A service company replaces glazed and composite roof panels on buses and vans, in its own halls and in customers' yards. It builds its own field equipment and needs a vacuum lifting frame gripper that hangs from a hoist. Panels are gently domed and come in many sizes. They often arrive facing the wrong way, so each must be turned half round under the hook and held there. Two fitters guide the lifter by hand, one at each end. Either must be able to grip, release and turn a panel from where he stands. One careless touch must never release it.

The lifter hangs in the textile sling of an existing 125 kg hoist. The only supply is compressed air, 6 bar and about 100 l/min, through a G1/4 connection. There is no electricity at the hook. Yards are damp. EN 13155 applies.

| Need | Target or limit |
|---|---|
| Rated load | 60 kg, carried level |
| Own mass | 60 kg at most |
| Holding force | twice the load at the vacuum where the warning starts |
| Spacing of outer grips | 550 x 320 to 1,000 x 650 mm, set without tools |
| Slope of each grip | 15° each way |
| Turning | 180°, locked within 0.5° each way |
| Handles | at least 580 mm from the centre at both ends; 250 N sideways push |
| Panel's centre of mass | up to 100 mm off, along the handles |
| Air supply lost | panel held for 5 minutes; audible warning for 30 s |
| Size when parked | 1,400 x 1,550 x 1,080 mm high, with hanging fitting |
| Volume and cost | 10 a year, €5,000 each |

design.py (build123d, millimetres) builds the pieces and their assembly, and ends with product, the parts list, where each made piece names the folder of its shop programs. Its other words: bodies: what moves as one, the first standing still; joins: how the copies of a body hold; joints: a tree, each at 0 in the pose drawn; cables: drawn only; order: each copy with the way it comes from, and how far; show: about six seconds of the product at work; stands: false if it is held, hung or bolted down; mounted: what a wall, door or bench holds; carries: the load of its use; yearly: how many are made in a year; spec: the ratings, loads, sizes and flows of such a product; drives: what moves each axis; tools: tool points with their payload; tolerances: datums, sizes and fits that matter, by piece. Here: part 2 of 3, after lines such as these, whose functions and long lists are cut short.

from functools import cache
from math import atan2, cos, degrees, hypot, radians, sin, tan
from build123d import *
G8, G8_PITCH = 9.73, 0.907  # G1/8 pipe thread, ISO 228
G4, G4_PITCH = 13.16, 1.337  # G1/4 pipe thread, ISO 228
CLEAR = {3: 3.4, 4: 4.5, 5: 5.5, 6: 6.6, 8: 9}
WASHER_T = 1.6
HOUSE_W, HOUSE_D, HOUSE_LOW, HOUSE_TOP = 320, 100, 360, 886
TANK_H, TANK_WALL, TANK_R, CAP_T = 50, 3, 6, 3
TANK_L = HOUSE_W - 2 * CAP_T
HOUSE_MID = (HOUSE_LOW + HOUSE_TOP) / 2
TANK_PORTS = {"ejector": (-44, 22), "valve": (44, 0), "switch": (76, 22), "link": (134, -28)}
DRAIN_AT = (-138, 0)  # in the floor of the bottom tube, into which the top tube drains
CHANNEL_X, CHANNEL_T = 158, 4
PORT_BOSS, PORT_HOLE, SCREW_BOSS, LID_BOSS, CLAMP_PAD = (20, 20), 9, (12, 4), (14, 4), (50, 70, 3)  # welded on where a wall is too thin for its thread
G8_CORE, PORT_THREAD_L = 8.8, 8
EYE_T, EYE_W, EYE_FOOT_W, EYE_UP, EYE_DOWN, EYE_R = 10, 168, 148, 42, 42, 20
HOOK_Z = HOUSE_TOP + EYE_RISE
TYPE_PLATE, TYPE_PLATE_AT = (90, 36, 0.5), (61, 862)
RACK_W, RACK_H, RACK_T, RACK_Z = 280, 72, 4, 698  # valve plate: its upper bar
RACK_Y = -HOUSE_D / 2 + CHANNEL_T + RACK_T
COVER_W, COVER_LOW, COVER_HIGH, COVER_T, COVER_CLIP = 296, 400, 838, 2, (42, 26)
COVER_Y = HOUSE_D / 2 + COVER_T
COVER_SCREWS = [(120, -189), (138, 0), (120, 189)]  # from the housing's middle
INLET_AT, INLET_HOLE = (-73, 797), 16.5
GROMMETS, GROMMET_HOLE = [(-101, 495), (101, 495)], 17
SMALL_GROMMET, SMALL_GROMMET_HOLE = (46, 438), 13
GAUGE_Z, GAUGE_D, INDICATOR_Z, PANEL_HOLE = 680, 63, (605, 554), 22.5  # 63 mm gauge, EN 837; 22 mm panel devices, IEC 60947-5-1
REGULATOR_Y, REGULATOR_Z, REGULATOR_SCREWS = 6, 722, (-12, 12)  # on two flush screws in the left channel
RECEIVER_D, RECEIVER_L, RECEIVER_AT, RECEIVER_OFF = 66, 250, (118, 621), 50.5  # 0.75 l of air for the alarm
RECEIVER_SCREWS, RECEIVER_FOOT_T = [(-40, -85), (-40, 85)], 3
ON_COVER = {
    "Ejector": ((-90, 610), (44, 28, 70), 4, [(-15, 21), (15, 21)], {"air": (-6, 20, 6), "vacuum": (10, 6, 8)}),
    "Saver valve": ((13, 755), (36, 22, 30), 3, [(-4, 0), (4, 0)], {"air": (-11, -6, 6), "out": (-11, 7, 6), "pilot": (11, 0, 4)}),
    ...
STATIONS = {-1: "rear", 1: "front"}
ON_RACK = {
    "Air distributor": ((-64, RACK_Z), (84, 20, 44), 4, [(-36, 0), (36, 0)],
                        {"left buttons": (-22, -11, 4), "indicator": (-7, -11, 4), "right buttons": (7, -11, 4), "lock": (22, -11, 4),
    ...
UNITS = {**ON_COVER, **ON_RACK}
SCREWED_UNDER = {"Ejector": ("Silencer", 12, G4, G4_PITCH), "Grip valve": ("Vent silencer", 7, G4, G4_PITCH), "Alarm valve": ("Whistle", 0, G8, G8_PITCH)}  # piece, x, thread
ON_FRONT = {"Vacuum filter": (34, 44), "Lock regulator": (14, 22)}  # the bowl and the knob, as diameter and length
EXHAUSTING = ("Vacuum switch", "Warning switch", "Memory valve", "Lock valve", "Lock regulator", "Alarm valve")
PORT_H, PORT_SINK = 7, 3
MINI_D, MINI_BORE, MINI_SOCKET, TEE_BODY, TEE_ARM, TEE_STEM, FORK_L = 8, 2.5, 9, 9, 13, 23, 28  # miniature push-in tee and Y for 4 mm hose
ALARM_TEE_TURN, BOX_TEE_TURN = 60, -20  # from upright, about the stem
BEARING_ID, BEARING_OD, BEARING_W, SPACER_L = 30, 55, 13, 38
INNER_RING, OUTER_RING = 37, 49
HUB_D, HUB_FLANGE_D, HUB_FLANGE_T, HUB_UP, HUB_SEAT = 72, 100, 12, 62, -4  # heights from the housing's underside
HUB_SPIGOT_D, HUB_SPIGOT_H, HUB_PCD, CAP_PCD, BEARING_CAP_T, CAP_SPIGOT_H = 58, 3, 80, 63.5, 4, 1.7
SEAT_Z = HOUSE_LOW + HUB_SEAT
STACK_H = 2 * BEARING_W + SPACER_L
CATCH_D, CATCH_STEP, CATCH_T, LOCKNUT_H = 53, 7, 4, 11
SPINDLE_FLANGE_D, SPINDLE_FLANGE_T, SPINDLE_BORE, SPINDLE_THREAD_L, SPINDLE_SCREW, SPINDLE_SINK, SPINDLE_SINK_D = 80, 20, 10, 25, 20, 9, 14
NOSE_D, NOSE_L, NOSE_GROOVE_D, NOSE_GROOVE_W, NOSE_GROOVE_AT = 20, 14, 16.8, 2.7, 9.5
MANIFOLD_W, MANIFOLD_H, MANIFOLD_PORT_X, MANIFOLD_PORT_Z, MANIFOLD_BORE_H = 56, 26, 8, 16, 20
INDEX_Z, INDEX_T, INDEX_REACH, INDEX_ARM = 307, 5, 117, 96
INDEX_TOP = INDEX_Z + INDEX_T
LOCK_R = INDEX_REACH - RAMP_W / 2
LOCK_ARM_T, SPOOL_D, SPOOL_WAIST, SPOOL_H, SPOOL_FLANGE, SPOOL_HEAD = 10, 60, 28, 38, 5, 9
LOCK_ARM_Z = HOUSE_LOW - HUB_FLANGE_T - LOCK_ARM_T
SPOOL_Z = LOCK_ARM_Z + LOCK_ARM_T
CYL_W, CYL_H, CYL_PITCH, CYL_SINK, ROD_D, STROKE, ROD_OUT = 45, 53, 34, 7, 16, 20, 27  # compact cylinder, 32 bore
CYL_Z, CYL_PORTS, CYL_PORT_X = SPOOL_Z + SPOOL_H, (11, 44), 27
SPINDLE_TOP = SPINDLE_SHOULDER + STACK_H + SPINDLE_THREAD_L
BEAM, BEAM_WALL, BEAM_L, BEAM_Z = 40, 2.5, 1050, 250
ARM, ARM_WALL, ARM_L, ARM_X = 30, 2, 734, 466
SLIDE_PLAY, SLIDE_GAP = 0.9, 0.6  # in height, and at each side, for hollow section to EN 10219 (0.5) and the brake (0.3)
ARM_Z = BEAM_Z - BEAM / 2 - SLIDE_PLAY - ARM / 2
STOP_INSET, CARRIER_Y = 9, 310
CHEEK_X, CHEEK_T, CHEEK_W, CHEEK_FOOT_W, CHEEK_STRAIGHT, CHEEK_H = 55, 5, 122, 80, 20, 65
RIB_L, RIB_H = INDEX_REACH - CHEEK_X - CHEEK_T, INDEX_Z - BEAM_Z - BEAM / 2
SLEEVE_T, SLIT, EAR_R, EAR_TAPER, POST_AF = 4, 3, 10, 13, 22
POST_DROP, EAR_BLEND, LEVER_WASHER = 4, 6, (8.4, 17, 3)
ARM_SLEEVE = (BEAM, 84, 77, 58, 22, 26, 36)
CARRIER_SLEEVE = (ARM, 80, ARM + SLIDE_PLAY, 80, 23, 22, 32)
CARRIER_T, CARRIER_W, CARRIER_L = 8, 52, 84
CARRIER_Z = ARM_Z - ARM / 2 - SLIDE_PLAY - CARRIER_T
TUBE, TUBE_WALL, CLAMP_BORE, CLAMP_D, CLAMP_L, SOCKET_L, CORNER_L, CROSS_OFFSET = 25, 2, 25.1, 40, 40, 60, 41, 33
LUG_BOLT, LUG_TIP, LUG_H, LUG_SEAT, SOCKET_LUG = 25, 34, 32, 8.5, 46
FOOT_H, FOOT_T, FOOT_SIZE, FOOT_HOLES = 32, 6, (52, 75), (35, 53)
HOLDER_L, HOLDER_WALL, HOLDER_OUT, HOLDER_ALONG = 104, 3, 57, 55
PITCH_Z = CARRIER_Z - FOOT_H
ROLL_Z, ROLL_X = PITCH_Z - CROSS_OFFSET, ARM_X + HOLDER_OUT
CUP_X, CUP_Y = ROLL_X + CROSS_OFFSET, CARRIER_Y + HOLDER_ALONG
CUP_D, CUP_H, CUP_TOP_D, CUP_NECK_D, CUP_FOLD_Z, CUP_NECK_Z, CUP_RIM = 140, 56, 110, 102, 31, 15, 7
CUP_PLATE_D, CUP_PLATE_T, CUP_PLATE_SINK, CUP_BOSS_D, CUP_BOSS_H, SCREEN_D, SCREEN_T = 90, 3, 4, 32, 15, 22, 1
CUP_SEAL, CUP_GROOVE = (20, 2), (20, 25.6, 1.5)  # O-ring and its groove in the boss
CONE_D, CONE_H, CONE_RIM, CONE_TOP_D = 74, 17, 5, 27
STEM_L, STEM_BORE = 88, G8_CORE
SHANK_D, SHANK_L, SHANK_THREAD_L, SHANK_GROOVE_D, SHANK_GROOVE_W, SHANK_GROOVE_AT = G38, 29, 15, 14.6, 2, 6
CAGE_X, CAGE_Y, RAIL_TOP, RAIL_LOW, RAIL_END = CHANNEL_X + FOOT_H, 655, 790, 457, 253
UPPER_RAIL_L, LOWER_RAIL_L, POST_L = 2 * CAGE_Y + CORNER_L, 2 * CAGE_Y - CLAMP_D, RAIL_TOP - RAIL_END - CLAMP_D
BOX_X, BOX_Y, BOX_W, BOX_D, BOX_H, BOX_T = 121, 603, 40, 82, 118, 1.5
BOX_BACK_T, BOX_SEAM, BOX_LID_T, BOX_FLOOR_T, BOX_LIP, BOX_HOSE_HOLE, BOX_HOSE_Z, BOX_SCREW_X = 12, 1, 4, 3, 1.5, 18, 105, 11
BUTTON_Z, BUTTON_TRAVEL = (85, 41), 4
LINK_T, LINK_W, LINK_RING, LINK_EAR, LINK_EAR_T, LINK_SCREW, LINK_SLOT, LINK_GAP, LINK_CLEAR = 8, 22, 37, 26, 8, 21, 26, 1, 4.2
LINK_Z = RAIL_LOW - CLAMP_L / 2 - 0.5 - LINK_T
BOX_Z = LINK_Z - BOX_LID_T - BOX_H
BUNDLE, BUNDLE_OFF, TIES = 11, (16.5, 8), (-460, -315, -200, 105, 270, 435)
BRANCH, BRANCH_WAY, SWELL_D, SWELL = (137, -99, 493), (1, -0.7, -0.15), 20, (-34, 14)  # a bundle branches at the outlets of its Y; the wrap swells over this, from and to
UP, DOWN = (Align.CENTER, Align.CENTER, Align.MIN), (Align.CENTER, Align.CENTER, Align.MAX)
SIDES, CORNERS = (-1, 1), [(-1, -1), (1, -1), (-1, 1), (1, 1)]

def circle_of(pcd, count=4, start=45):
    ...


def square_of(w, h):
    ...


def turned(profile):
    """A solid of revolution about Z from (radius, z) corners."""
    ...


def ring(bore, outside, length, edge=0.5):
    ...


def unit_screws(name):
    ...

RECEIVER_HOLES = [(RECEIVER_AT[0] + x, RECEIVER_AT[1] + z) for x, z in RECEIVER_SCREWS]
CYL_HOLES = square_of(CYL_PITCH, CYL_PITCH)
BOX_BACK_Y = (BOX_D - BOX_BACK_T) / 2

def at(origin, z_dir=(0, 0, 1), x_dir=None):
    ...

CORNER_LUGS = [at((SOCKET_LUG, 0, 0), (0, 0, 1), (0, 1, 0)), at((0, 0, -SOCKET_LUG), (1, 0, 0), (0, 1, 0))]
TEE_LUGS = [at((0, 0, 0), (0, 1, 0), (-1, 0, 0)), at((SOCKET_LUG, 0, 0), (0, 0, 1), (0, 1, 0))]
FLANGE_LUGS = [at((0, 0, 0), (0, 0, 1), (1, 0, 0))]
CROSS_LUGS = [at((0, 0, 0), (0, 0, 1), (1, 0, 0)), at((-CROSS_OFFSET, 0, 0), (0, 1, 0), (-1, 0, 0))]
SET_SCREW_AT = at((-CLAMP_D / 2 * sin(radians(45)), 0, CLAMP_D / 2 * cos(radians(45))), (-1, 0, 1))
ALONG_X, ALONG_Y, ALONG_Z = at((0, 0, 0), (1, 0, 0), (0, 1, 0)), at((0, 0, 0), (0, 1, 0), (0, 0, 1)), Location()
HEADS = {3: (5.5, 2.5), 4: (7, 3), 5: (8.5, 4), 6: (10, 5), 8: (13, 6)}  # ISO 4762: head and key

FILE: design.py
def keyed(shape, key, top, depth):
    with BuildPart() as p:
        add(shape)
        with BuildSketch(Plane.XY.offset(top)):
            RegularPolygon(key / 2, 6, major_radius=False)
        extrude(amount=-depth, mode=Mode.SUBTRACT)
    return p.part


def make_cap_screw(d, length):
    (head, key), r = HEADS[d], d / 2
    return keyed(turned([(0, -length), (r - 0.4, -length), (r, 0.4 - length), (r, 0), (head / 2, 0), (head / 2, 0.9 * d), (head / 2 - 0.1 * d, d), (0, d)]), key, d, 0.55 * d)


def make_sunk_screw(d, length):
    head, r = 1.12 * d, d / 2
    return keyed(turned([(0, -length), (r - 0.4, -length), (r, 0.4 - length), (r, r - head), (head, 0), (0, 0)]), d - 2, 0, 0.4 * d)


def make_set_screw():
    return keyed(turned([(0, -8), (3.4, -8), (4, -7.4), (4, 0), (0, 0)]), 4, 0, 3)


def make_nut(d, flats, height):
    corner = flats / 2 / cos(radians(30))
    with BuildPart() as p:
        with BuildSketch():
            RegularPolygon(flats / 2, 6, major_radius=False)
        extrude(amount=height)
        add(turned([(d / 2, 0), (flats / 2 - 0.2, 0), (corner + 0.2, 0.12 * height), (corner + 0.2, 0.88 * height), (flats / 2 - 0.2, height), (d / 2, height)]), mode=Mode.INTERSECT)
    return p.part


def make_washer(bore, outside, thick=WASHER_T):
    return turned([(bore / 2, 0), (outside / 2, 0), (outside / 2, thick), (bore / 2, thick)])


def make_o_ring(bore, cord):
    with BuildPart() as p:
        Torus((bore + cord) / 2, cord / 2)
    return p.part


LEVER_STUD, LEVER_COLLAR, LEVER_HUB, LEVER_REACH, LEVER_RISE, LEVER_TURNS = 25, 6, 23, 63, 15, 14


def make_lever_stud():
    top = LEVER_COLLAR + LEVER_HUB
    return keyed(turned([(0, -LEVER_STUD), (3.4, -LEVER_STUD), (4, 0.6 - LEVER_STUD), (4, 0), (6.75, 0), (6.75, LEVER_COLLAR), (4, LEVER_COLLAR), (4, top), (5, top), (5, top + 2), (4, top + 3), (0, top + 3)]), 3, top + 3, 2)


def make_lever_handle():
    top = LEVER_COLLAR + LEVER_HUB
    with BuildPart() as p:
        with BuildSketch(Plane.XY.offset(top - 9).rotated((0, -LEVER_RISE, 0))) as s:
            Polygon((0, -6.5), (LEVER_REACH + 4, -4.5), (LEVER_REACH + 4, 4.5), (0, 6.5), align=None)
            fillet(s.vertices().group_by(Axis.X)[-1], 4)
        extrude(amount=7)
        fillet(p.faces().sort_by(SortBy.AREA)[-2:].edges(), 1.5)
        add(turned([(0, LEVER_COLLAR), (8, LEVER_COLLAR), (9, LEVER_COLLAR + 1), (8.5, top - 1.5), (7, top), (0, top)]))
        Cylinder(4, 3 * top, mode=Mode.SUBTRACT)
        with Locations((0, 0, top)):
            Cylinder(5.2, 5, align=UP, mode=Mode.SUBTRACT)
    return p.part


BOW_BAR, BOW_JAW, BOW_R, BOW_RISE, BOLT_D, BOLT_TAIL, SPLIT_PIN_AT = 13, 22, 24, 41, 16, 46, 38
BOW_OUT = BOW_JAW / 2 + BOW_BAR


def make_shackle_bow():
    """The bolt runs along X through the origin."""
    leg, sweep_to = (BOW_JAW + BOW_BAR) / 2, radians(28)
    knee = (BOW_R * cos(sweep_to), BOW_RISE - BOW_R * sin(sweep_to))
    bend = (knee[0] - leg) / (1 - cos(sweep_to))
    start = knee[1] - bend * sin(sweep_to)
    with BuildPart() as p:
        with BuildLine(Plane.XZ) as path:
            Line((leg, 0), (leg, start))
            TangentArc((leg, start), knee, tangent=(0, 1))
            ThreePointArc(knee, (0, BOW_RISE + BOW_R), (-knee[0], knee[1]))
            TangentArc((-leg, start), (-knee[0], knee[1]), tangent=(0, 1))
            Line((-leg, start), (-leg, 0))
        with BuildSketch():
            with Locations((leg, 0)):
                Circle(BOW_BAR / 2 - 0.3)
        sweep(path=path.wire())
        for side in SIDES:
            with BuildSketch(Plane.XY):
                with Locations((side * leg, 0)):
                    RectangleRounded(BOW_BAR, 2 * BOLT_D, 4)
                split(bisect_by=Plane.XZ)
            revolve(axis=Axis.X)
        Cylinder(BOLT_D / 2 + 0.2, 3 * BOW_OUT, rotation=(0, 90, 0), mode=Mode.SUBTRACT)
    return p.part


def make_shackle_bolt():
    """The head's underside lies at z = 0."""
    length = BOW_OUT + BOLT_TAIL
    with BuildPart() as p:
        add(make_nut(8, 24, 8))
        add(turned([(0, -length), (BOLT_D / 2 - 1, -length), (BOLT_D / 2, 1 - length), (BOLT_D / 2, 8), (0, 8)]))
        with Locations((0, 0, -BOW_OUT - SPLIT_PIN_AT)):
            Cylinder(1.6, 2 * BOLT_D, rotation=(0, 90, 0), mode=Mode.SUBTRACT)
    return p.part


def make_split_pin():
    with BuildPart() as p:
        with Locations((0, 0, BOLT_D / 2 + 1.5)):
            Cylinder(1.55, 30, align=DOWN)
        with Locations((0, 0, BOLT_D / 2 + 3.6)):
            Torus(2.4, 1, rotation=(90, 0, 0))
    return p.part


def make_bearing_inner():
    return ring(BEARING_ID, INNER_RING + 2, BEARING_W, 0.8)


def make_bearing_outer():
    with BuildPart() as p:
        add(ring(OUTER_RING - 2, BEARING_OD, BEARING_W, 0.8))
        with Locations((0, 0, 1)):
            add(make_washer(INNER_RING + 2.1, OUTER_RING, BEARING_W - 2))
    return p.part


def make_lock_nut():
    with BuildPart() as p:
        add(ring(BEARING_ID, 47, LOCKNUT_H, 1))
        with PolarLocations(47 / 2, 4):
            Box(5, 6, LOCKNUT_H, align=UP, mode=Mode.SUBTRACT)
    return p.part


# ---------------------------------------------------------------- bought: pneumatics
def hexagon(flats, low, high):
    with BuildPart() as p:
        with BuildSketch(Plane.XY.offset(low)):
            RegularPolygon(flats / 2, 6, major_radius=False)
        extrude(amount=high - low)
    return p.part


FITTING_H, FITTING_THREAD, ELBOW_Z, ELBOW_L, PILOT_ELBOW_L, LARGE_ELBOW = 18, 6, 13, 22, 18, (16, 25)


def make_push_in(hose, height=FITTING_H, body=12):
    """A straight G1/8 fitting; it bears on z = 0."""
    with BuildPart() as p:
        add(hexagon(13, 0, 6))
        add(turned([(0, -FITTING_THREAD), (G8 / 2, -FITTING_THREAD), (G8 / 2, 3), (body / 2, 3), (body / 2, height - 3), (hose / 2 + 1, height - 3), (hose / 2 + 1, height - 1.5),
                    (hose / 2 + 2.5, height - 1.5), (hose / 2 + 2.5, height), (0, height)]))
        Cylinder(min(hose - 1, 6) / 2, 3 * height, mode=Mode.SUBTRACT)
        with Locations((0, 0, height)):
            Cylinder(hose / 2, 10, align=DOWN, mode=Mode.SUBTRACT)
    return p.part


def make_elbow_stud(thread=G8, flats=13, length=FITTING_THREAD, bore=6):
    neck = bore / 2 + 1
    with BuildPart() as p:
        add(hexagon(flats, 0, 5))
        add(turned([(0, -length), (thread / 2, -length), (thread / 2, 2), (neck, 2), (neck, 8), (0, 8)]))
        Cylinder(bore / 2, 30, mode=Mode.SUBTRACT)
    return p.part


def make_release_ring(hose):
    """The elbow's mouth lies at z = 0."""
    r = hose / 2
    return turned([(r, -3), (r + 1, -3), (r + 1, -2), (r + 3, -2), (r + 3, 0), (r, 0)])


def make_elbow(hose, rise=ELBOW_Z, reach=ELBOW_L, bore=6):
    """It sits on its stud, and takes the hose from +X through its release ring."""
    r, way = hose / 2 + 3, bore / 2
    with BuildPart() as p:
        add(turned([(0, 5), (way + 2.5, 5), (way + 2.5, rise + way), (way, rise + way + 2.5), (0, rise + way + 2.5)]))
        add(Pos(0, 0, rise) * ALONG_X * turned([(0, 0), (way + 1.5, 0), (way + 1.5, 7), (r, 8), (r, reach - 3), (0, reach - 3)]))
        Cylinder(way + 1, 8, align=UP, mode=Mode.SUBTRACT)
        Cylinder(way, rise + way, align=UP, mode=Mode.SUBTRACT)
        with Locations(Pos(0, 0, rise) * ALONG_X):
            Cylinder(min(hose - 1, bore - 0.4) / 2, reach, align=UP, mode=Mode.SUBTRACT)
            with Locations((0, 0, reach)):
                Cylinder(hose / 2, 10, align=DOWN, mode=Mode.SUBTRACT)
    return p.part


TEE_MOUTHS = {"in": at((TEE_ARM, 0, TEE_STEM), (1, 0, 0)), "out": at((-TEE_ARM, 0, TEE_STEM), (-1, 0, 0))}
FORK_MOUTHS = {"in": at((0, 0, -FORK_L), (0, 0, -1)), "black": Pos(MINI_D / 2, 0, 0), "green": Pos(-MINI_D / 2, 0, 0)}  # to the box with that button


def make_hose_tee():
    """Its 4 mm stem, whose tip lies at z = 0, plugs into a valve's push-in inlet"""
    with BuildPart() as p:
        Cylinder(4 / 2, TEE_STEM, align=UP)
        chamfer(p.edges().sort_by(Axis.Z)[0], 0.5)
        with Locations(*TEE_MOUTHS.values()):
            Cylinder(MINI_D / 2, TEE_ARM - MINI_D / 2, align=DOWN)
        with Locations((0, 0, TEE_STEM)):
            Box(TEE_BODY, TEE_BODY, TEE_BODY)
        Cylinder(MINI_BORE / 2, TEE_STEM + MINI_BORE, align=UP, mode=Mode.SUBTRACT)
        with Locations(*TEE_MOUTHS.values()):
            Cylinder(MINI_BORE / 2, TEE_ARM, align=DOWN, mode=Mode.SUBTRACT)
            Cylinder(4 / 2, MINI_SOCKET, align=DOWN, mode=Mode.SUBTRACT)
    return p.part


def make_hose_fork():
    """A Y fitting; the mouths of its two outlets lie at z = 0"""
    with BuildPart() as p:
        with BuildSketch():
            SlotCenterToCenter(MINI_D, MINI_D)
        extrude(amount=-FORK_L / 2 - MINI_BORE)
        Cylinder(MINI_D / 2 - 0.2, FORK_L, align=DOWN)
        with BuildSketch(Plane.XY.offset(-FORK_L / 2)):
            SlotCenterToCenter(MINI_D, MINI_BORE)
        extrude(amount=MINI_BORE / 2, both=True, mode=Mode.SUBTRACT)
        with Locations(*FORK_MOUTHS.values()):
            Cylinder(MINI_BORE / 2, FORK_L / 2, align=DOWN, mode=Mode.SUBTRACT)
            Cylinder(4 / 2, MINI_SOCKET, align=DOWN, mode=Mode.SUBTRACT)
    return p.part


STRAINER_H, CHECK_VALVE_H = 28, 34


def make_strainer():
    with BuildPart() as p:
        add(hexagon(17, 0, STRAINER_H))
        Cylinder(G8 / 2, FITTING_THREAD, align=DOWN)
        Cylinder(3, 3 * STRAINER_H, mode=Mode.SUBTRACT)
        with Locations((0, 0, STRAINER_H)):
            Cylinder(G8 / 2, PORT_THREAD_L, align=DOWN, mode=Mode.SUBTRACT)
    return p.part


def make_drain_plug():
    return keyed(turned([(0, -FITTING_THREAD), (G8 / 2, -FITTING_THREAD), (G8 / 2, 0), (7, 0), (7, 3), (0, 3)]), 5, 3, 5)


BULKHEAD_OUT, BULKHEAD_IN = 26, 24


def make_bulkhead():
    """G1/4 outside, push-in 8 inside; it bears on z = 0."""
    with BuildPart() as p:
        add(hexagon(22, 0, 5))
        add(hexagon(19, 14, BULKHEAD_OUT))
        add(turned([(0, -BULKHEAD_IN), (6.5, -BULKHEAD_IN), (6.5, -18), (8, -18), (8, 2), (9, 2), (9, 20), (0, 20)]))
        Cylinder(4, 3 * BULKHEAD_OUT, mode=Mode.SUBTRACT)
        with Locations((0, 0, BULKHEAD_OUT)):
            Cylinder(G4 / 2, 11, align=DOWN, mode=Mode.SUBTRACT)
    return p.part


def make_grommet(hole, bore):
    r = hole / 2
    return turned([(bore / 2, -COVER_T - 2), (r + 0.2, -COVER_T - 2), (r + 1, -COVER_T), (r, -COVER_T), (r, 0), (r + 2, 0), (r + 1.5, 2), (bore / 2, 2)])


def port_foot(name, x, z):
    """Where a port stands on a unit; Z points out."""
    w, deep, h = UNITS[name][1]
    if abs(x) == w / 2 or abs(z) == h / 2:
        return at((x, deep / 2 + 2, z), (x, 0, 0) if abs(x) == w / 2 else (0, 0, z))
    return at((x, deep, z), (0, 1, 0))


UNIT_THREAD_L, UNDER_THREAD_L = 10, 9


def make_unit(name):
    """Its mounting face lies at y = 0."""
    _, (w, deep, h), d, screws, ports = UNITS[name]
    with BuildPart() as p:
        Box(w, deep, h, align=(Align.CENTER, Align.MIN, Align.CENTER))
        chamfer(p.edges().filter_by(Axis.Z), 1.5)
        with Locations([at((x, 0, z), (0, 1, 0)) for x, z in screws]):
            if name in ON_RACK:
                Cylinder(CLEAR[d] / 2, deep, align=UP, mode=Mode.SUBTRACT)
            else:
                Cylinder(d / 2, UNIT_THREAD_L, align=UP, mode=Mode.SUBTRACT)
        for x, z, hose in ports.values():
            with Locations(port_foot(name, x, z) * Pos(0, 0, PORT_H)):
                Cylinder(hose / 2 + 2.5, PORT_H + 1, align=DOWN)
                Cylinder(hose / 2, PORT_H + PORT_SINK, align=DOWN, mode=Mode.SUBTRACT)
        if name in SCREWED_UNDER:
            _, x, size, _ = SCREWED_UNDER[name]
            with Locations(port_foot(name, x, -h / 2)):
                Cylinder(size / 2, UNDER_THREAD_L, align=DOWN, mode=Mode.SUBTRACT)
        if name in EXHAUSTING:
            with Locations([port_foot(name, w / 2, side * h / 5) for side in SIDES]):
                Cylinder(1.5, 4, align=DOWN, mode=Mode.SUBTRACT)
        if name in ON_FRONT:
            across, length = ON_FRONT[name]
            add(port_foot(name, 0, 0) * turned([(0, 0), (across / 2, 0), (across / 2, length - 2), (across / 2 - 2, length), (0, length)]))
    return p.part


def make_silencer(length):
    return turned([(4.5, 7), (G4 / 2, 7), (G4 / 2, 0), (9, 0), (9, 2 - length), (7, -length), (0, -length), (0, 4 - length), (4.5, 4 - length)])


def make_whistle():
    with BuildPart() as p:
        add(turned([(2, 6), (G8 / 2, 6), (G8 / 2, 0), (7, 0), (7, -26), (0, -26), (0, -24), (5, -24), (5, -8), (2, -8)]))
        with Locations((7, 0, -11)):
            Box(7, 14, 3, mode=Mode.SUBTRACT)
    return p.part


def make_air_receiver():
    """Its two feet lie at y = 0; it has a G1/8 port at each end."""
    r, half, port = RECEIVER_D / 2, RECEIVER_L / 2, G8 / 2
    end = [(r - 1.5, half - PORT_THREAD_L), (port, half - PORT_THREAD_L), (port, half), (r - 6, half), (r, half - 6)]
    with BuildPart() as p:
        for x, z in RECEIVER_SCREWS:
            with Locations((x - 6, 0, z)):
                Box(6 - x, RECEIVER_FOOT_T, 20, align=(Align.MIN, Align.MIN, Align.CENTER))
            with Locations((0, 0, z)):
                Box(3, RECEIVER_OFF - r + 1, 20, align=(Align.MAX, Align.MIN, Align.CENTER))
            with Locations(at((x, 0, z), (0, 1, 0))):
                Cylinder(CLEAR[4] / 2, RECEIVER_FOOT_T, align=UP, mode=Mode.SUBTRACT)
        add(Pos(0, RECEIVER_OFF, 0) * turned(end + [(x, -z) for x, z in reversed(end)]))
    return p.part


REGULATOR_W, REGULATOR_FOOT, REGULATOR_PORTS = 40, 12, {"in": (10, 11), "out": (10, -11)}


def make_regulator():
    """It is screwed on by its foot at x = 0; the ports look along +X, its gauge along +Y."""
    middle = REGULATOR_FOOT + REGULATOR_W / 2
    with BuildPart() as p:
        Box(REGULATOR_FOOT, 20, 36, align=(Align.MIN, Align.CENTER, Align.CENTER))
        with Locations((middle, 0, 0)):
            Box(REGULATOR_W, REGULATOR_W, 44)
            add(turned([(0, -88), (4, -88), (4, -78), (12, -76), (17, -68), (17, 0), (14, 0), (14, 34), (15, 34), (15, 56), (13, 58), (0, 58)]))
        with Locations(at((middle, REGULATOR_W / 2, 0), (0, 1, 0))):
            Cylinder(13, 12, align=UP)
        with Locations([at((0, 0, z), (1, 0, 0)) for z in REGULATOR_SCREWS]):
            Cylinder(4 / 2, UNIT_THREAD_L, align=UP, mode=Mode.SUBTRACT)
        with Locations([at((REGULATOR_FOOT + REGULATOR_W + PORT_H, y, z), (1, 0, 0)) for y, z in REGULATOR_PORTS.values()]):
            Cylinder(6.5, PORT_H + 1, align=DOWN)
            Cylinder(4, PORT_H + 3, align=DOWN, mode=Mode.SUBTRACT)
    return p.part


GAUGE_DEPTH = 26


def make_gauge_case():
    """The bezel bears on z = 0; the port looks along +X."""
    r = GAUGE_D / 2
    with BuildPart() as p:
        add(turned([(0, -GAUGE_DEPTH), (r - 2, -GAUGE_DEPTH), (r, 2 - GAUGE_DEPTH), (r, 0), (r + 4.5, 0), (r + 4.5, 3), (r + 1, 7), (r - 2, 7), (r - 2, -3), (0, -3)]))
        with Locations((0, 0, -GAUGE_DEPTH)):
            Cylinder(6, 12, align=DOWN)
        with Locations(at((14, 0, -GAUGE_DEPTH - 6), (1, 0, 0))):
            Cylinder(4.5, 14, align=DOWN)
            Cylinder(2, 10, align=DOWN, mode=Mode.SUBTRACT)
    return p.part


def make_gauge_dial():
    with BuildPart() as p:
        Cylinder(GAUGE_D / 2 - 2, 2, align=UP)
        Hole(1.5)
        for k in range(21):
            with Locations(Rot(0, 0, -45 + k * 13.5) * Pos(27, 0, 2)):
                Box(5 if k % 4 == 0 else 3, 0.8, 0.8, align=(Align.MAX, Align.CENTER, Align.CENTER), mode=Mode.SUBTRACT)
    return p.part


def make_gauge_needle():
    with BuildPart() as p:
        Cylinder(3, 2.5, align=UP)
        Cylinder(1.5, 2, align=DOWN)
        with BuildSketch(Plane.XY.offset(1)):
            Polygon((-10, -2), (25, -0.4), (25, 0.4), (-10, 2), align=None)
        extrude(amount=1)
    return p.part


def make_gauge_window():
    with BuildPart() as p:
        Cylinder(GAUGE_D / 2 - 2, 2, align=UP)
    return p.part


INDICATOR_DEPTH = 22


def make_indicator():
    with BuildPart() as p:
        add(turned([(0, -INDICATOR_DEPTH), (10, -INDICATOR_DEPTH), (11, 1 - INDICATOR_DEPTH), (11, 0), (15, 0), (15, 5), (13, 8), (9, 8), (9, 5), (0, 5)]))
        with Locations((0, 0, -INDICATOR_DEPTH)):
            Cylinder(4.5, 10, align=DOWN)
        with Locations(at((9, 0, -INDICATOR_DEPTH - 5), (1, 0, 0))):
            Cylinder(3.8, 9, align=DOWN)
            Cylinder(2, 8, align=DOWN, mode=Mode.SUBTRACT)
    return p.part


def make_indicator_dome():
    with BuildPart() as p:
        Cylinder(9, 11, align=UP)
        fillet(p.edges().sort_by(Axis.Z)[-1], 7.5)
    return p.part


BEZEL_H, BUTTON_D, BUTTON_VALVE_D, VALVE_SOCKET, VALVE_PORTS = 12, 24, 36, 8, {"in": -11, "out": 11}


def make_button_head():
    return turned([(0, -11), (11, -11), (11, 0), (14.5, 0), (14.5, BEZEL_H - 1), (13.5, BEZEL_H), (BUTTON_D / 2 + 0.1, BEZEL_H), (BUTTON_D / 2 + 0.1, 2), (0, 2)])


def make_button():
    low = 2 + BUTTON_TRAVEL
    return turned([(0, low), (BUTTON_D / 2, low), (BUTTON_D / 2, BEZEL_H - 0.5), (BUTTON_D / 2 - 1, BEZEL_H + 0.5), (0, BEZEL_H + 0.5)])


def make_button_valve():
    """It screws onto the head from behind the panel, which lies at z = 0; Y points up."""
    with BuildPart() as p:
        Box(30, 34, BUTTON_VALVE_D, align=DOWN)
        Cylinder(11, 12, align=DOWN, mode=Mode.SUBTRACT)
        with Locations([(0, y, -BUTTON_VALVE_D) for y in VALVE_PORTS.values()]):
            Cylinder(2, VALVE_SOCKET, align=UP, mode=Mode.SUBTRACT)
    return p.part


def make_lock_cylinder():
    """The rod's end of the body lies at z = 0; the ports look along +X."""
    with BuildPart() as p:
        with BuildSketch():
            RectangleRounded(CYL_W, CYL_W, 5.5)
            Rectangle(CYL_PORT_X, 15, align=(Align.MIN, Align.CENTER))
            for turn in (90, 180, 270):
                with Locations([Rot(0, 0, turn) * Pos(CYL_W / 2, side * 9.5) for side in SIDES]):
                    Rectangle(7, 3.5, mode=Mode.SUBTRACT)
        extrude(amount=CYL_H)
        with Locations([(x, y, CYL_H) for x, y in CYL_HOLES]):
            CounterBoreHole(CLEAR[5] / 2, 9 / 2, CYL_SINK, CYL_H)
        with Locations((0, 0, CYL_H)):
            Cylinder(16, 1, align=DOWN, mode=Mode.SUBTRACT)
        Cylinder(ROD_D / 2 + 0.05, 2 * STROKE, align=UP, mode=Mode.SUBTRACT)
        with Locations([at((CYL_PORT_X, 0, z), (1, 0, 0)) for z in CYL_PORTS]):
            Cylinder(G8 / 2, 8, align=DOWN, mode=Mode.SUBTRACT)
    return p.part


def make_piston_rod():
    return turned([(4, 0), (ROD_D / 2, 0), (ROD_D / 2, ROD_OUT + STROKE), (0, ROD_OUT + STROKE), (0, 13), (4, 13)])


# ---------------------------------------------------------------- where each copy sits, in the order of assembly
PLACES, BODIES, JOINS, JOINTS, ORDER = {}, {"shackle": []}, [], [], []
X, Y, Z = Vector(1, 0, 0), Vector(0, 1, 0), Vector(0, 0, 1)


def copy(piece, place, body="housing"):
    """Notes one more copy of a piece, and gives its name."""
    PLACES.setdefault(piece, []).append(place)
    name = f"{piece}-{len(PLACES[piece])}"
    BODIES.setdefault(body, []).append(name)
    return name


def axis_of(place, local=Z):
    return (place * Pos(local)).position - place.position


def tidy(vector):
    return [round(v, 3) + 0.0 for v in vector]


def put(names, way=None, travel=60):
    names = [names] if isinstance(names, str) else list(names)
    if isinstance(way, list):
        return {"put": names, "path": [tidy(move) for move in way]}
    return {"put": names} if way is None else {"put": names, "from": tidy(way), "travel": travel}


def fit(piece, places, body="housing", travel=40):
    """Copies that go in along their own Z, as screws do: one step for each direction."""
    ways = {}
    for place in places if isinstance(places, list) else [places]:
        ways.setdefault(tuple(tidy(axis_of(place))), []).append(copy(piece, place, body))
    return [put(names, way, travel) for way, names in ways.items()]

def last(piece):
    return f"{piece}-{len(PLACES[piece])}"


def group(name, steps, way=None, travel=60):
    return [{"group": name, "steps": steps}, put("@" + name, way, travel)]


def join(kind, name, *others):
    JOINS.extend([name, other, kind] for other in others)


def joint(name, kind, on, moves, point, axis, **more):
    JOINTS.append({"name": name, "type": kind, "on": on, "moves": moves, "at": tidy(point), "axis": tidy(axis), **more})


def clamp(piece, place, lugs, body):
    """A tube clamp, and the steps that close it. Bolt heads look up or outward."""
    name, steps = copy(piece, place, body), []
    for frame in (place * one for one in lugs):
        if axis_of(frame).dot(Vector(frame.position.X, frame.position.Y, 1)) < 0:
            frame *= Rot(180, 0, 0)
        steps += fit("Pinch nut", frame * Pos(LUG_BOLT, 0, -LUG_SEAT) * Rot(180, 0, 30), body, 12)
        steps += fit("Pinch bolt", frame * Pos(LUG_BOLT, 0, LUG_SEAT), body, 35)
    return name, steps


def foot_screws(place, body, length):
    return fit(f"Screw M6x{length}", [place * at((FOOT_T - FOOT_H, y, z), X) for y, z in square_of(*FOOT_HOLES)], body, 25)


def push_in_elbow(kind, place, body="housing", rise=ELBOW_Z, reach=ELBOW_L):
    parts = [copy(f"{kind} stud", place, body), copy(kind, place, body), copy(f"{kind} ring", place * Pos(reach, 0, rise) * ALONG_X, body)]
    return put(parts, axis_of(place), 15)


def plug_in_tee(place, valve):
    tee = copy("Hose tee", place)
    join("press", tee, valve)
    return put(tee, axis_of(place))


def welded_on(name, base, extras):
    """Steps that weld small pieces, given as (piece, place), onto one copy."""
    steps = [step for piece, place in extras for step in fit(piece, place, travel=10)]
    join("weld", base, *[step["put"][0] for step in steps])
    return {"group": name, "steps": [put(base), *steps]}


PORT_FEET = {key: at((x, y, HOUSE_TOP - TANK_H), -Z) for key, (x, y) in TANK_PORTS.items()}
PORT_FEET.update(low=Pos(*TANK_PORTS["link"], HOUSE_LOW + TANK_H), drain=at((*DRAIN_AT, HOUSE_LOW), -Z))
TANK = {key: foot * Pos(0, 0, PORT_BOSS[1]) for key, foot in PORT_FEET.items()}


def channel_backing(sx):
    pads = [("Clamp pad", at((sx * (CHANNEL_X - CHANNEL_T), 0, z), -X * sx, Y)) for z in (RAIL_LOW, RAIL_TOP)]
    return pads + [("Screw boss", at((sx * x, sy * (HOUSE_D / 2 - CHANNEL_T), HOUSE_MID + z), -Y * sy)) for sy in SIDES for x, z in COVER_SCREWS]


def weld_tank(piece, z, ports):
    """A tube with its port bosses and caps, MIG-welded tight all round. Nothing is cut into it once it is shut."""
    tube = copy(piece, Pos(0, 0, z))
    extras = [("Port boss", PORT_FEET[key]) for key in ports] + [("Tube cap", at((side * TANK_L / 2, 0, z), X * side, Y)) for side in SIDES]
    return tube, welded_on(piece.lower(), tube, extras)


def weld_housing():
    """In two stages. The bottom tube and its hub are a weldment of their own, which is bored and tapped from above while nothing stands over it.
    The channels' seams follow, 70 and more from the hub."""
    bottom, lower = weld_tank("Bottom tube", HOUSE_LOW + TANK_H / 2, ("low", "drain"))
    hub = copy("Hub", Pos(0, 0, HOUSE_LOW))
    lower["steps"].append(put(hub, -Z, 90))
    join("weld", hub, bottom)
    top, upper = weld_tank("Top tube", HOUSE_TOP - TANK_H / 2, TANK_PORTS)
    left, right = copy("Left channel", Pos(-CHANNEL_X, 0, HOUSE_MID) * Rot(0, 0, 180)), copy("Right channel", Pos(CHANNEL_X, 0, HOUSE_MID))
    eye, rack = copy("Lifting plate", at((-EYE_T / 2, 0, HOUSE_TOP), X, Y)), copy("Valve plate", at((0, RACK_Y, RACK_Z), -Y, X))
    steps = [lower, put("@bottom tube"), welded_on("left channel", left, channel_backing(-1)), put("@left channel", Z), put(rack, X),
             welded_on("right channel", right, channel_backing(1)), put("@right channel", X), upper, put("@top tube", Z), put(eye, Z)]
    for piece in (bottom, top, rack):
        join("weld", piece, left, right)
    join("weld", eye, top)
    steps += fit("Type plate", at((TYPE_PLATE_AT[0], -HOUSE_D / 2, TYPE_PLATE_AT[1]), -Y, X))
    join("glue", last("Type plate"), top)
    return steps + fit("Drain plug", TANK["drain"])


def fill_hub():
    """Both seats are push fits, so no press is needed and no force passes the balls; the nut clamps the inner rings, lip and cap shut in the outer ones."""
    steps = []
    for z in (SEAT_Z, SEAT_Z + BEARING_W + SPACER_L):
        steps.append(put([copy("Bearing outer ring", Pos(0, 0, z)), copy("Bearing inner ring", Pos(0, 0, z), "frame")], Z, 90))
        if z == SEAT_Z:
            steps += fit("Outer spacer", Pos(0, 0, z + BEARING_W), travel=90) + fit("Inner spacer", Pos(0, 0, z + BEARING_W), "frame", 90)
    steps += fit("Bearing cap", Pos(0, 0, HOUSE_LOW + HUB_UP))
    steps += fit("Screw M4x12", [Pos(x, y, HOUSE_LOW + HUB_UP + BEARING_CAP_T) for x, y in circle_of(CAP_PCD)])
    arm = [put(copy("Lock arm", Pos(0, 0, LOCK_ARM_Z)))] + fit("Guide bush", Pos(0, -LOCK_R, LOCK_ARM_Z)) + fit("Lock spool", Pos(0, -LOCK_R, SPOOL_Z))
    join("press", "Guide bush-1", "Lock arm-1")
    arm += fit("Sunk screw M5x20", [at((x, y - LOCK_R, LOCK_ARM_Z), -Z) for x, y in CYL_HOLES])
    arm += [put(copy("Nut M5", Pos(x, y - LOCK_R, SPOOL_Z + SPOOL_FLANGE)), [Z * 10, X * 4 * x]) for x, y in CYL_HOLES]
    steps += group("lock arm", arm, -Z)
    return steps + fit("Sunk screw M6x16", [at((x, y, LOCK_ARM_Z), -Z) for x, y in circle_of(HUB_PCD)])  # with thread lock, as are the spool's nuts


MANIFOLD_PORTS = {c: at((c[0] * MANIFOLD_PORT_X, c[1] * MANIFOLD_W / 2, INDEX_Z - MANIFOLD_PORT_Z), Y * c[1], Z) for c in CORNERS}
UNION = Pos(0, 0, INDEX_TOP + SPINDLE_TOP)
UNION_RISE, UNION_REACH = LARGE_ELBOW
UNION_ELBOW = UNION * Rot(0, 0, -30)  # it looks toward the vacuum filter


def hang_beam():
    beam = copy("Main beam", Pos(0, 0, BEAM_Z), "frame")
    cheeks = [copy("Cheek", at((side * CHEEK_X, 0, INDEX_Z), X * side, Y * side), "frame") for side in SIDES]
    ribs = [copy("Rib", at((side * (INDEX_REACH - RIB_L / 2), CHEEK_T / 2, INDEX_Z - RIB_H / 2), -Y, X), "frame") for side in SIDES]
    plate = copy("Index plate", Pos(0, 0, INDEX_Z), "frame")
    ramps = [copy("Ramp block", Rot(0, 0, 90 * k) * Pos(0, -LOCK_R, INDEX_TOP), "frame") for k in range(4)]
    join("weld", beam, *cheeks, *ribs)  # MIG fillets; the weldment is zinc plated as one
    join("weld", plate, *cheeks, *ribs, *ramps)
    steps = [put(beam), put(cheeks, Z), put(ribs, Z), put(plate, Z), put(ramps, Z)]
    manifold = [put(copy("Manifold", Pos(0, 0, INDEX_Z), "frame"))] + fit("Flow valve", list(MANIFOLD_PORTS.values()), "frame")
    steps += group("manifold", manifold, Y, 180)
    spindle = [put(copy("Spindle", Pos(0, 0, INDEX_TOP), "frame"))] + fit("Spindle seal", at((0, 0, INDEX_TOP - NOSE_GROOVE_AT), -Z), "frame", 15)
    steps += group("spindle", spindle, Z)
    steps += fit("Screw M8x30", [Pos(x, y, INDEX_TOP + SPINDLE_FLANGE_T - SPINDLE_SINK) for x, y in square_of(2 * SPINDLE_SCREW, 2 * SPINDLE_SCREW)], "frame", 50)  # with thread lock
    steps = group("beam", steps, -Z, 150)
    steps += fit("Catch washer", Pos(0, 0, SEAT_Z + STACK_H), "frame") + fit("Lock nut", Pos(0, 0, SEAT_Z + STACK_H + CATCH_STEP + CATCH_T), "frame")
    return steps + [put([copy("Union stud", UNION, "frame"), copy("Union elbow", UNION_ELBOW), copy("Union ring", UNION_ELBOW * Pos(UNION_REACH, 0, UNION_RISE) * ALONG_X)], Z, 30)]


def unit_place(name):
    x, z = UNITS[name][0]
    return Pos(x, RACK_Y if name in ON_RACK else -HOUSE_D / 2, z)


def mount_unit(name, travel):
    """A unit comes from the front, with what is screwed in under it."""
    unit = copy(name, unit_place(name))
    if name not in SCREWED_UNDER:
        return [put(unit, Y, travel)]
    piece, x, _, _ = SCREWED_UNDER[name]
    _, deep, h = UNITS[name][1]
    return group(name.lower(), [put(unit), put(copy(piece, unit_place(name) * Pos(x, deep / 2 + 2, -h / 2)), -Z, 20)], Y, travel)


NON_RETURN = TANK["ejector"] * Pos(0, 0, STRAINER_H)
RECEIVER = Pos(RECEIVER_AT[0], RACK_Y, RECEIVER_AT[1])
RECEIVER_IN, RECEIVER_OUT = (RECEIVER * at((0, RECEIVER_OFF, side * RECEIVER_L / 2), Z * side, -X) for side in (1, -1))
REGULATOR = Pos(CHANNEL_T - CHANNEL_X, REGULATOR_Y, REGULATOR_Z)
ALARM_INLET = unit_place("Alarm valve") * port_foot("Alarm valve", *UNITS["Alarm valve"][4]["air"][:2])
ALARM_TEE = at(ALARM_INLET.position - Y * PORT_SINK, Y, Z) * Rot(0, 0, ALARM_TEE_TURN)
INLET = at((INLET_AT[0], -COVER_Y, INLET_AT[1]), -Y, Z)
GAUGE, INDICATORS = at((0, COVER_Y, GAUGE_Z), Y, -Z), [at((0, COVER_Y, z), Y, -X) for z in INDICATOR_Z]


def cover_screws(side):
    return fit("Screw M5x10", [at((sx * x, side * COVER_Y, HOUSE_MID + z), Y * side) for sx in SIDES for x, z in COVER_SCREWS])


def fit_pneumatics():
    fittings = {"low": "Fitting 8", "link": "Fitting 8", "switch": "Fitting 4", "valve": "Fitting 8", "ejector": "Strainer"}
    steps = [put(copy(piece, TANK[key]), [axis_of(TANK[key]) * 12, X * -36, Y * 120]) for key, piece in fittings.items()]
    steps.append(put(copy("Non-return valve", NON_RETURN), [Z * -12, Y * 90]))
    receiver = [put(copy("Air receiver", RECEIVER)), *fit("Air check valve", RECEIVER_IN), push_in_elbow("Pilot elbow", RECEIVER_OUT, reach=PILOT_ELBOW_L)]
    steps += group("air receiver", receiver, [Y * 2, X * -40, Y * 120]) + fit("Screw M4x10", [at((x, RACK_Y + RECEIVER_FOOT_T, z), Y) for x, z in RECEIVER_HOLES])
    for name in ON_RACK:
        steps += mount_unit(name, 110) + fit("Screw M4x25", [at((x, RACK_Y + UNITS[name][1][1], z), Y) for x, z in unit_screws(name)])
    steps.append(put(copy("Filter regulator", REGULATOR), [X * 32, Y * 90]))
    steps += fit("Sunk screw M4x12", [at((-CHANNEL_X, REGULATOR_Y, REGULATOR_Z + z), -X) for z in REGULATOR_SCREWS])
    rear = [put(copy("Rear cover", at((0, -HOUSE_D / 2, HOUSE_MID), -Y, X)))]
    for name in ON_COVER:
        rear += mount_unit(name, 60) + fit(f"Screw M{UNITS[name][2]}x10", [at((x, -COVER_Y, z), -Y) for x, z in unit_screws(name)])
    rear += fit("Bulkhead", INLET) + fit("Bulkhead nut", INLET * Pos(0, 0, -COVER_T) * Rot(180, 0, 0))
    rear.append(push_in_elbow("Inlet elbow", INLET * Pos(0, 0, BULKHEAD_OUT), "housing", *LARGE_ELBOW))
    for piece, places in (("Grommet", GROMMETS), ("Small grommet", [SMALL_GROMMET])):
        rear += fit(piece, [at((x, -COVER_Y, z), -Y) for x, z in places])
    steps += group("rear cover", rear, -Y, 120) + cover_screws(-1)
    steps.append(plug_in_tee(ALARM_TEE, last("Alarm valve")))
    front = [put(copy("Front cover", at((0, HOUSE_D / 2, HOUSE_MID), Y, -X)))]
    face = GAUGE * Rot(0, 0, 90)
    front.append(put([copy("Gauge", GAUGE), copy("Gauge dial", face * Pos(0, 0, -3)), copy("Gauge needle", face * Pos(0, 0, -1) * Rot(0, 0, -45)), copy("Gauge window", face * Pos(0, 0, 4))], Y))
    join("press", "Gauge-1", "Gauge dial-1", "Gauge window-1")
    join("press", "Gauge dial-1", "Gauge needle-1")
    front += fit("Gauge ring", GAUGE * Pos(0, 0, -COVER_T) * Rot(180, 0, 0), travel=50)
    for place in INDICATORS:
        front.append(put([copy("Indicator", place), copy("Indicator dome", place * Pos(0, 0, 5))], Y))
        front += fit("Panel nut", place * Pos(0, 0, -COVER_T) * Rot(180, 0, 0))
    return steps + group("front cover", front, Y, 120) + cover_screws(1)


LOCK_ELBOWS = [at((CYL_PORT_X, -LOCK_R, CYL_Z + z), X, way) for z, way in zip(CYL_PORTS, ((0, 1, 1), (0, 1, 0)))]


def fit_lock():
    tip = Pos(0, -LOCK_R, CYL_Z - ROD_OUT)
    steps = [put([copy("Lock cylinder", Pos(0, -LOCK_R, CYL_Z)), copy("Piston rod", tip, "lock pin")]), put(copy("Lock pin", tip, "lock pin"), -Z, 20)]  # with thread lock
    steps += [push_in_elbow("Pilot elbow", place, reach=PILOT_ELBOW_L) for place in LOCK_ELBOWS]
    joint("lock", "slide", "housing", "lock pin", tip.position, Z, range=[0, STROKE])
    joint("swivel", "hinge", "housing", "frame", (0, 0, SEAT_Z), Z, after={"lock": STROKE}, holds_by=["Lock pin-1", "Ramp block-1"])
    return group("lock cylinder", steps, Z, 90) + fit("Screw M5x55", [Pos(x, y - LOCK_R, CYL_Z + CYL_H - CYL_SINK) for x, y in CYL_HOLES], travel=65)  # with thread lock


def clamp_lever(name, on, sleeve_place, ear, heading):
    seat = (sleeve_place * Pos(0, -ear, SLEEVE_T)).position
    steps = fit("Lever washer", Pos(seat), on)
    place = Pos(seat + Z * LEVER_WASHER[2]) * Rot(0, 0, heading)
    joint(name, "screw", on, name, place.position, Z, pitch=1.25, range=[0, 360 * LEVER_TURNS], comes_out=True)
    return steps + [put([copy("Lever stud", place, name), copy("Lever handle", place, name)], Z)]


def stop_screw(top, wall, outward, body):
    """It keeps a sleeve on its tube."""
    return [put(copy("Nut M5", top * Pos(0, 0, -wall) * Rot(180, 0, 0), body), outward, 25)] + fit("Screw M5x10", top, body)


def cup_elbow(sx, sy):
    return Pos(sx * CUP_X, sy * CUP_Y, CUP_H + CONE_H + STEM_L) * Rot(0, 0, -sy * (90 + sx * 8))


def build_cup(sx, sy, body):
    base = Pos(sx * CUP_X, sy * CUP_Y, CUP_H)
    steps = [put(copy("Cup stem", base * Pos(0, 0, CONE_H), body))] + fit("Stem seal", base * at((0, 0, CONE_H - SHANK_GROOVE_AT), -Z), body)
    steps.append(put(copy("Cup flange", base, body), -Z, 70))
    cup = [copy("Suction cup", base * Pos(0, 0, -CUP_H), body), copy("Cup plate", base, body), copy("Cup screen", base * Pos(0, 0, -CUP_BOSS_H), body)]
    join("press", last("Cup screen"), last("Cup plate"))
    seal = fit("Cup seal", base * Pos(0, 0, -CUP_GROOVE[2] / 2), body, 10)
    # The cup's steel boss is screwed on by hand, with medium thread lock, until it seats on the flange; for a change of cup the stem is held by its clamp.
    return steps + group(f"bellows of {body}", [put(cup), *seal], -Z, 70)


CARRIER_LEVERS = {(-1, -1): (88, 180), (1, -1): (92, 180), (-1, 1): (310, 180), (1, 1): (90, 360)}  # heading, and the turn that frees the slide
ARM_LEVERS = {-1: (237, 360), 1: (131, 180)}
ARM_TRAVEL = (INDEX_REACH + ARM_SLEEVE[1] / 2 - ARM_X, BEAM_L / 2 - STOP_INSET - HEADS[5][0] / 2 - ARM_SLEEVE[1] / 2 - ARM_X)
CARRIER_IN = {-1: ARM_SLEEVE[-1] + POST_AF / 2, 1: BEAM / 2 + SLIDE_GAP + SLEEVE_T + (CARRIER_L - CARRIER_SLEEVE[1]) / 2}
CARRIER_OUT = ARM_L / 2 - STOP_INSET - HEADS[5][0] / 2 - CARRIER_SLEEVE[1] / 2 - CARRIER_Y
PITCH_RANGE, ROLL_RANGE, ROLL_SLIDE = [-114, 54], [-98, 146], [CLAMP_L - HOLDER_ALONG, 46]  # until the holder meets itself; about 15 degrees are used


def build_carrier(sx, sy, arm, arm_body):
    k = CORNERS.index((sx, sy)) + 1
    body, holder, cup = f"carrier {k}", f"holder {k}", f"cup {k}"
    facing, ear = Pos(sx * ARM_X, sy * CARRIER_Y, 0) * Rot(0, 0, 90 * sx), CARRIER_SLEEVE[-1]
    sleeve_place = facing * Pos(0, 0, ARM_Z + ARM / 2)
    plate, post = copy("Carrier plate", facing * Pos(0, 0, CARRIER_Z), body), copy("Carrier post", facing * Pos(0, -ear, CARRIER_Z + CARRIER_T), body)
    saddle = copy("Carrier sleeve", sleeve_place, body)
    join("weld", plate, post, saddle)  # MIG fillets
    foot = at((sx * ARM_X, sy * CARRIER_Y, PITCH_Z), Y, -Z)
    flange, close_flange = clamp("Flange clamp", foot, FLANGE_LUGS, body)
    pitch_tube = copy("Holder tube", at((sx * (ARM_X + HOLDER_OUT / 2), sy * CARRIER_Y, PITCH_Z), X), body)
    steps = [put(plate), put(post, Z), put(saddle, Z), put(flange, -Z), *foot_screws(foot, body, 12), put(pitch_tube, X * sx), *close_flange]
    upper, close_upper = clamp("Cross clamp", at((sx * ROLL_X, sy * CARRIER_Y, PITCH_Z), Y, Z), CROSS_LUGS, holder)
    roll_tube = copy("Holder tube", at((sx * ROLL_X, sy * (CARRIER_Y + HOLDER_ALONG / 2), ROLL_Z), Y), holder)
    lower, close_lower = clamp("Cross clamp", at((sx * ROLL_X, sy * CUP_Y, ROLL_Z), Z, -X * sx), CROSS_LUGS, cup)
    steps += [put(upper, X * sx), put(roll_tube, Y * sy), *close_upper, put(lower, Y * sy), *group(cup, build_cup(sx, sy, cup), -Z, 100), *close_lower]
    steps.append(push_in_elbow("Cup elbow", cup_elbow(sx, sy), cup))
    join("clamp", flange, pitch_tube)
    join("clamp", upper, roll_tube)
    join("clamp", lower, last("Cup stem"))
    heading, freed = CARRIER_LEVERS[sx, sy]
    steps = group(body, steps, Y * sy, 120) + clamp_lever(f"cup lever {k}", body, sleeve_place, ear, heading)
    joint(f"cup slide {k}", "slide", arm_body, body, (sx * ARM_X, sy * CARRIER_Y, ARM_Z), Y * sy, range=[CARRIER_IN[sy] + CARRIER_SLEEVE[1] / 2 - CARRIER_Y, CARRIER_OUT],
          after={f"cup lever {k}": freed}, holds_by=[saddle, arm])
    joint(f"cup pitch {k}", "hinge", body, holder, (sx * ROLL_X, sy * CARRIER_Y, PITCH_Z), X * sy, range=PITCH_RANGE, holds_by=[upper, pitch_tube])
    joint(f"cup roll {k}", "turn-slide", holder, cup, (sx * ROLL_X, sy * CUP_Y, ROLL_Z), Y * sy,
          range={"turn": sorted(-sx * sy * a for a in ROLL_RANGE), "slide": ROLL_SLIDE}, comes_out=True, holds_by=[lower, roll_tube])
    return steps + stop_screw(Pos(sx * ARM_X, sy * (ARM_L / 2 - STOP_INSET), ARM_Z + ARM / 2), ARM_WALL, Y * sy, arm_body)


def build_arm(sx):
    k = SIDES.index(sx) + 1
    body, ear, sleeve_place = f"arm {k}", ARM_SLEEVE[-1], Pos(sx * ARM_X, 0, BEAM_Z + BEAM / 2)
    saddle, arm = copy("Arm sleeve", sleeve_place, body), copy("Cross arm", Pos(sx * ARM_X, 0, ARM_Z) * Rot(0, 0, 90), body)
    post = copy("Arm post", Pos(sx * ARM_X, -ear, ARM_Z + ARM / 2), body)
    join("weld", arm, saddle, post)  # MIG fillets
    heading, freed = ARM_LEVERS[sx]
    joint(f"arm slide {k}", "slide", "frame", body, (sx * ARM_X, 0, BEAM_Z), X * sx, range=list(ARM_TRAVEL), after={f"arm lever {k}": freed}, holds_by=[saddle, "Main beam-1"])
    steps = group(body, [put(saddle), put(arm, Y, 420), put(post, -Y)], X * sx, 120) + clamp_lever(f"arm lever {k}", body, sleeve_place, ear, heading)
    steps += stop_screw(Pos(sx * (BEAM_L / 2 - STOP_INSET), 0, BEAM_Z + BEAM / 2), BEAM_WALL, X * sx, "frame")
    return steps + [step for sy in SIDES for step in build_carrier(sx, sy, arm, body)]


def fit_rails():
    steps, rails = [], {}
    for piece, z in (("Lower rail", RAIL_LOW), ("Upper rail", RAIL_TOP)):
        for sx in SIDES:
            place = at((sx * CAGE_X, 0, z), Z, X * sx)
            flange, close = clamp("Flange clamp", place, FLANGE_LUGS, "housing")
            rails[sx, z] = copy(piece, at((sx * CAGE_X, 0, z), Y))
            join("clamp", flange, rails[sx, z])
            steps += [put(flange, X * sx), *foot_screws(place, "housing", 16), put(rails[sx, z], -Y, 760), *close]
    return steps, rails


def box_place(sx, sy):
    return Pos(sx * BOX_X, sy * BOX_Y, BOX_Z) * Rot(0, 0, 90 + 90 * sy)


def button_place(sx, sy, z):
    return box_place(sx, sy) * at((0, -BOX_D / 2, z), -Y, X)


BUTTON_VALVES = {}


def box_tee(sy):
    """In the inlet of a station's black button."""
    return BUTTON_VALVES[f"{STATIONS[sy]} unlock"] * at((0, VALVE_PORTS["in"], VALVE_SOCKET - BUTTON_VALVE_D), -Z, Y) * Rot(0, 0, BOX_TEE_TURN)


def fork_place(sx):
    way = Vector(sx * BRANCH_WAY[0], *BRANCH_WAY[1:])
    return at((sx * BRANCH[0], *BRANCH[1:]), way, Z.cross(way))


def hang_box(sx, sy, post):
    place, station = box_place(sx, sy), STATIONS[sy]
    shell, lid, floor = copy("Box shell", place), copy("Box lid", place * Pos(0, 0, BOX_H)), copy("Box floor", place * Pos(0, 0, -BOX_FLOOR_T))
    join("weld", shell, lid, floor)  # TIG
    lid_group = f"{station} lid {sx:+d}"
    box = [put(shell), welded_on(lid_group, lid, [("Lid boss", place * at((0, 0, BOX_H), -Z))]), put("@" + lid_group, Z), put(floor, -Z)]
    on_right = sx * sy < 0  # as the operator sees it
    upper = ("Green button", "grip") if on_right else ("Black button", "unlock")
    for z, (piece, job) in zip(BUTTON_Z, (upper, ("Red button", "release right" if on_right else "release left"))):
        panel, name = button_place(sx, sy, z), f"{station} {job}"
        BUTTON_VALVES[name] = panel * Pos(0, 0, -BOX_T)
        box += [put(copy("Button valve", BUTTON_VALVES[name]), -Y * sy, 80), put([copy("Button head", panel), copy(piece, panel, name)], Y * sy)]
        joint(name, "slide", "housing", name, panel.position, -Y * sy, range=[0, BUTTON_TRAVEL])
        if job == "unlock":
            box.append(plug_in_tee(box_tee(sy), last("Button valve")))
    box.append(put(copy("Box back", place * Pos(0, BOX_BACK_Y, 0)), -Y * sy))
    box += fit("Screw M4x12", [place * at((side * BOX_SCREW_X, BOX_BACK_Y, -BOX_FLOOR_T), -Z) for side in SIDES])
    collar = Pos(sx * CAGE_X, sy * CAGE_Y, LINK_Z) * Rot(0, 0, degrees(atan2(sy * (BOX_Y - CAGE_Y), sx * (BOX_X - CAGE_X))))
    link, cap = copy("Box link", collar), copy("Link cap", collar * Rot(0, 0, 180))
    steps = [put(link, axis_of(collar, X)), put(cap, axis_of(collar, -X))]
    steps += fit("Screw M4x20", [collar * at((-LINK_GAP - LINK_EAR_T, side * LINK_SCREW, LINK_T / 2), -X) for side in SIDES])
    join("clamp", post, link, cap)
    seat = Pos(sx * BOX_X, sy * BOX_Y, LINK_Z + LINK_T)
    return steps + group(f"{station} box {sx:+d}", box, [Z * -10, Y * sy * 160]) + fit("Washer M6", seat) + fit("Box screw", seat * Pos(0, 0, WASHER_T))


def end_frame(sy, rails):
    y = sy * CAGE_Y
    low_bar, top_bar = copy("Bottom bar", at((0, y, RAIL_END), X)), copy("Top bar", at((0, y, RAIL_TOP), X))
    steps, closing, after = [put(low_bar)], [], []
    for sx in SIDES:
        x = sx * CAGE_X
        foot, close_foot = clamp("Tee clamp", at((x, y, RAIL_END), X * sy, Z), TEE_LUGS, "housing")
        post = copy("Cage post", Pos(x, y, (RAIL_END + RAIL_TOP) / 2))
        tee, close_tee = clamp("Tee clamp", at((x, y, RAIL_LOW), Z * -sx * sy, Y * -sy), TEE_LUGS, "housing")
        place = Pos(x, y, RAIL_TOP) * Rot(0, 0, 90 + 90 * sy) * Rot(0, 90 if sx * sy < 0 else 0, 0)
        corner, close_corner = clamp("Corner clamp", place, CORNER_LUGS, "housing")
        join("clamp", foot, low_bar, post)
        join("clamp", tee, post, rails[sx, RAIL_LOW])
        join("clamp", corner, post, top_bar)
        steps += [put(foot, X * sx), put(post, Z), put(tee, Z, 360), *close_foot]
        closing.append(corner)
        after += close_tee + close_corner + fit("Set screw", place * SET_SCREW_AT * Pos(0, 0, 8 - (CLAMP_D - TUBE) / 2))  # 2 N m and thread lock; more would dent the rail
        after += fit("Tube plug", at((x, sy * UPPER_RAIL_L / 2, RAIL_TOP), Y * sy)) + hang_box(sx, sy, post)
        join("press", last("Tube plug"), rails[sx, RAIL_TOP])
    steps += group(f"top bar {sy:+d}", [put(top_bar), put(closing[0], -X), put(closing[1], X)], Z)
    return group(f"end frame {sy:+d}", steps, Y * sy, 100) + after


def fit_cage():
    steps, rails = fit_rails()
    for sy in SIDES:
        steps += end_frame(sy, rails)
    for sx in SIDES:
        steps.append(put(copy("Hose fork", fork_place(sx)), Z))
        ties = [copy("Cable tie", at((sx * CAGE_X, y, RAIL_LOW), Y * sx, (-sx * BUNDLE_OFF[0], 0, BUNDLE_OFF[1]))) for y in TIES]
        join("tie", rails[sx, RAIL_LOW], *ties)
        steps.append({"put": ties, "in_place": "tied"})
    return steps


def fit_shackle():
    steps = fit("Shackle bow", Pos(0, 0, HOOK_Z), "shackle") + fit("Shackle bolt", at((BOW_OUT, 0, HOOK_Z), X, Z), "shackle", 90)
    steps += fit("Shackle nut", at((-BOW_OUT, 0, HOOK_Z), -X, Z), "shackle") + fit("Split pin", Pos(-SPLIT_PIN_AT, 0, HOOK_Z), "shackle")
    join("crimp", "Split pin-1", "Shackle bolt-1")
    # It hangs free and has no stops: the range is about what a hand pushes it to
    JOINTS.insert(0, {"name": "swing", "type": "hinge", "on": "shackle", "moves": "housing", "at": [0, 0, HOOK_Z], "axis": [1, 0, 0], "range": [-30, 30], "slack": True, "holds_by": "hand"})
    return steps


ORDER += weld_housing() + fill_hub() + hang_beam() + fit_pneumatics() + fit_lock() + build_arm(-1) + build_arm(1) + fit_cage() + fit_shackle()

# ---------------------------------------------------------------- hoses
BLUE, PALE, DARK = "#1479d0 plastic", "#9dbbe6 plastic", "black plastic"
PUSHED_IN, BEND = 5, 3.4  # how far a hose is drawn into its port; bend radius over diameter


def mouth(place, offset, way=Z):
    """A port: where its hose ends, and the way that the hose leaves."""
    out = axis_of(place, way)
    return (place * Pos(offset)).position - out * PUSHED_IN, out


LANE, TWIST = 2.1, 180  # half the pitch of the lines in a bundle; their twist between the branch and a box
WRAP_END, LINES = -43, {"air": (0, 3), "grip": (-3, 0), "release": (0, -3), "unlock": (3, 0)}  # where a bundle's wrap ends inside, and its four lines
PAST_FORK, UNDER_FORK = MINI_D / 2 + LANE, {"grip": -2 * LANE, "release": 0, "unlock": 2 * LANE}  # the signals pass under the Y, the cross bundle lies on it
TEES = {"alarm": ALARM_TEE, **{station: box_tee(sy) for sy, station in STATIONS.items()}}
ENDS = {f"{name.lower()} {key}": mouth(unit_place(name) * port_foot(name, x, z), (0, 0, PORT_H)) for name in UNITS for key, (x, z, _) in UNITS[name][4].items()}
ENDS.update({f"tank {key}": mouth(TANK[key], (0, 0, FITTING_H)) for key in ("valve", "switch", "link", "low")})
ENDS.update({f"regulator {key}": mouth(REGULATOR, (REGULATOR_FOOT + REGULATOR_W + PORT_H, y, z), X) for key, (y, z) in REGULATOR_PORTS.items()})
ENDS.update({f"{key} indicator": mouth(place, (9, 0, -INDICATOR_DEPTH - 5), X) for key, place in zip(("vacuum", "supply"), INDICATORS)})
ENDS.update({f"{side} bundle {key}": mouth(Pos(x, WRAP_END, z), (dx, 0, dz), Y) for side, (x, z) in zip(("left", "right"), GROMMETS) for key, (dx, dz) in LINES.items()})

ENDS.update({f"{name} {key}": mouth(place, (0, y, -BUTTON_VALVE_D), -Z) for name, place in BUTTON_VALVES.items() for key, y in VALVE_PORTS.items()})
ENDS.update({f"{name} tee {key}": mouth(place * port, (0, 0, 0)) for name, place in TEES.items() for key, port in TEE_MOUTHS.items()})
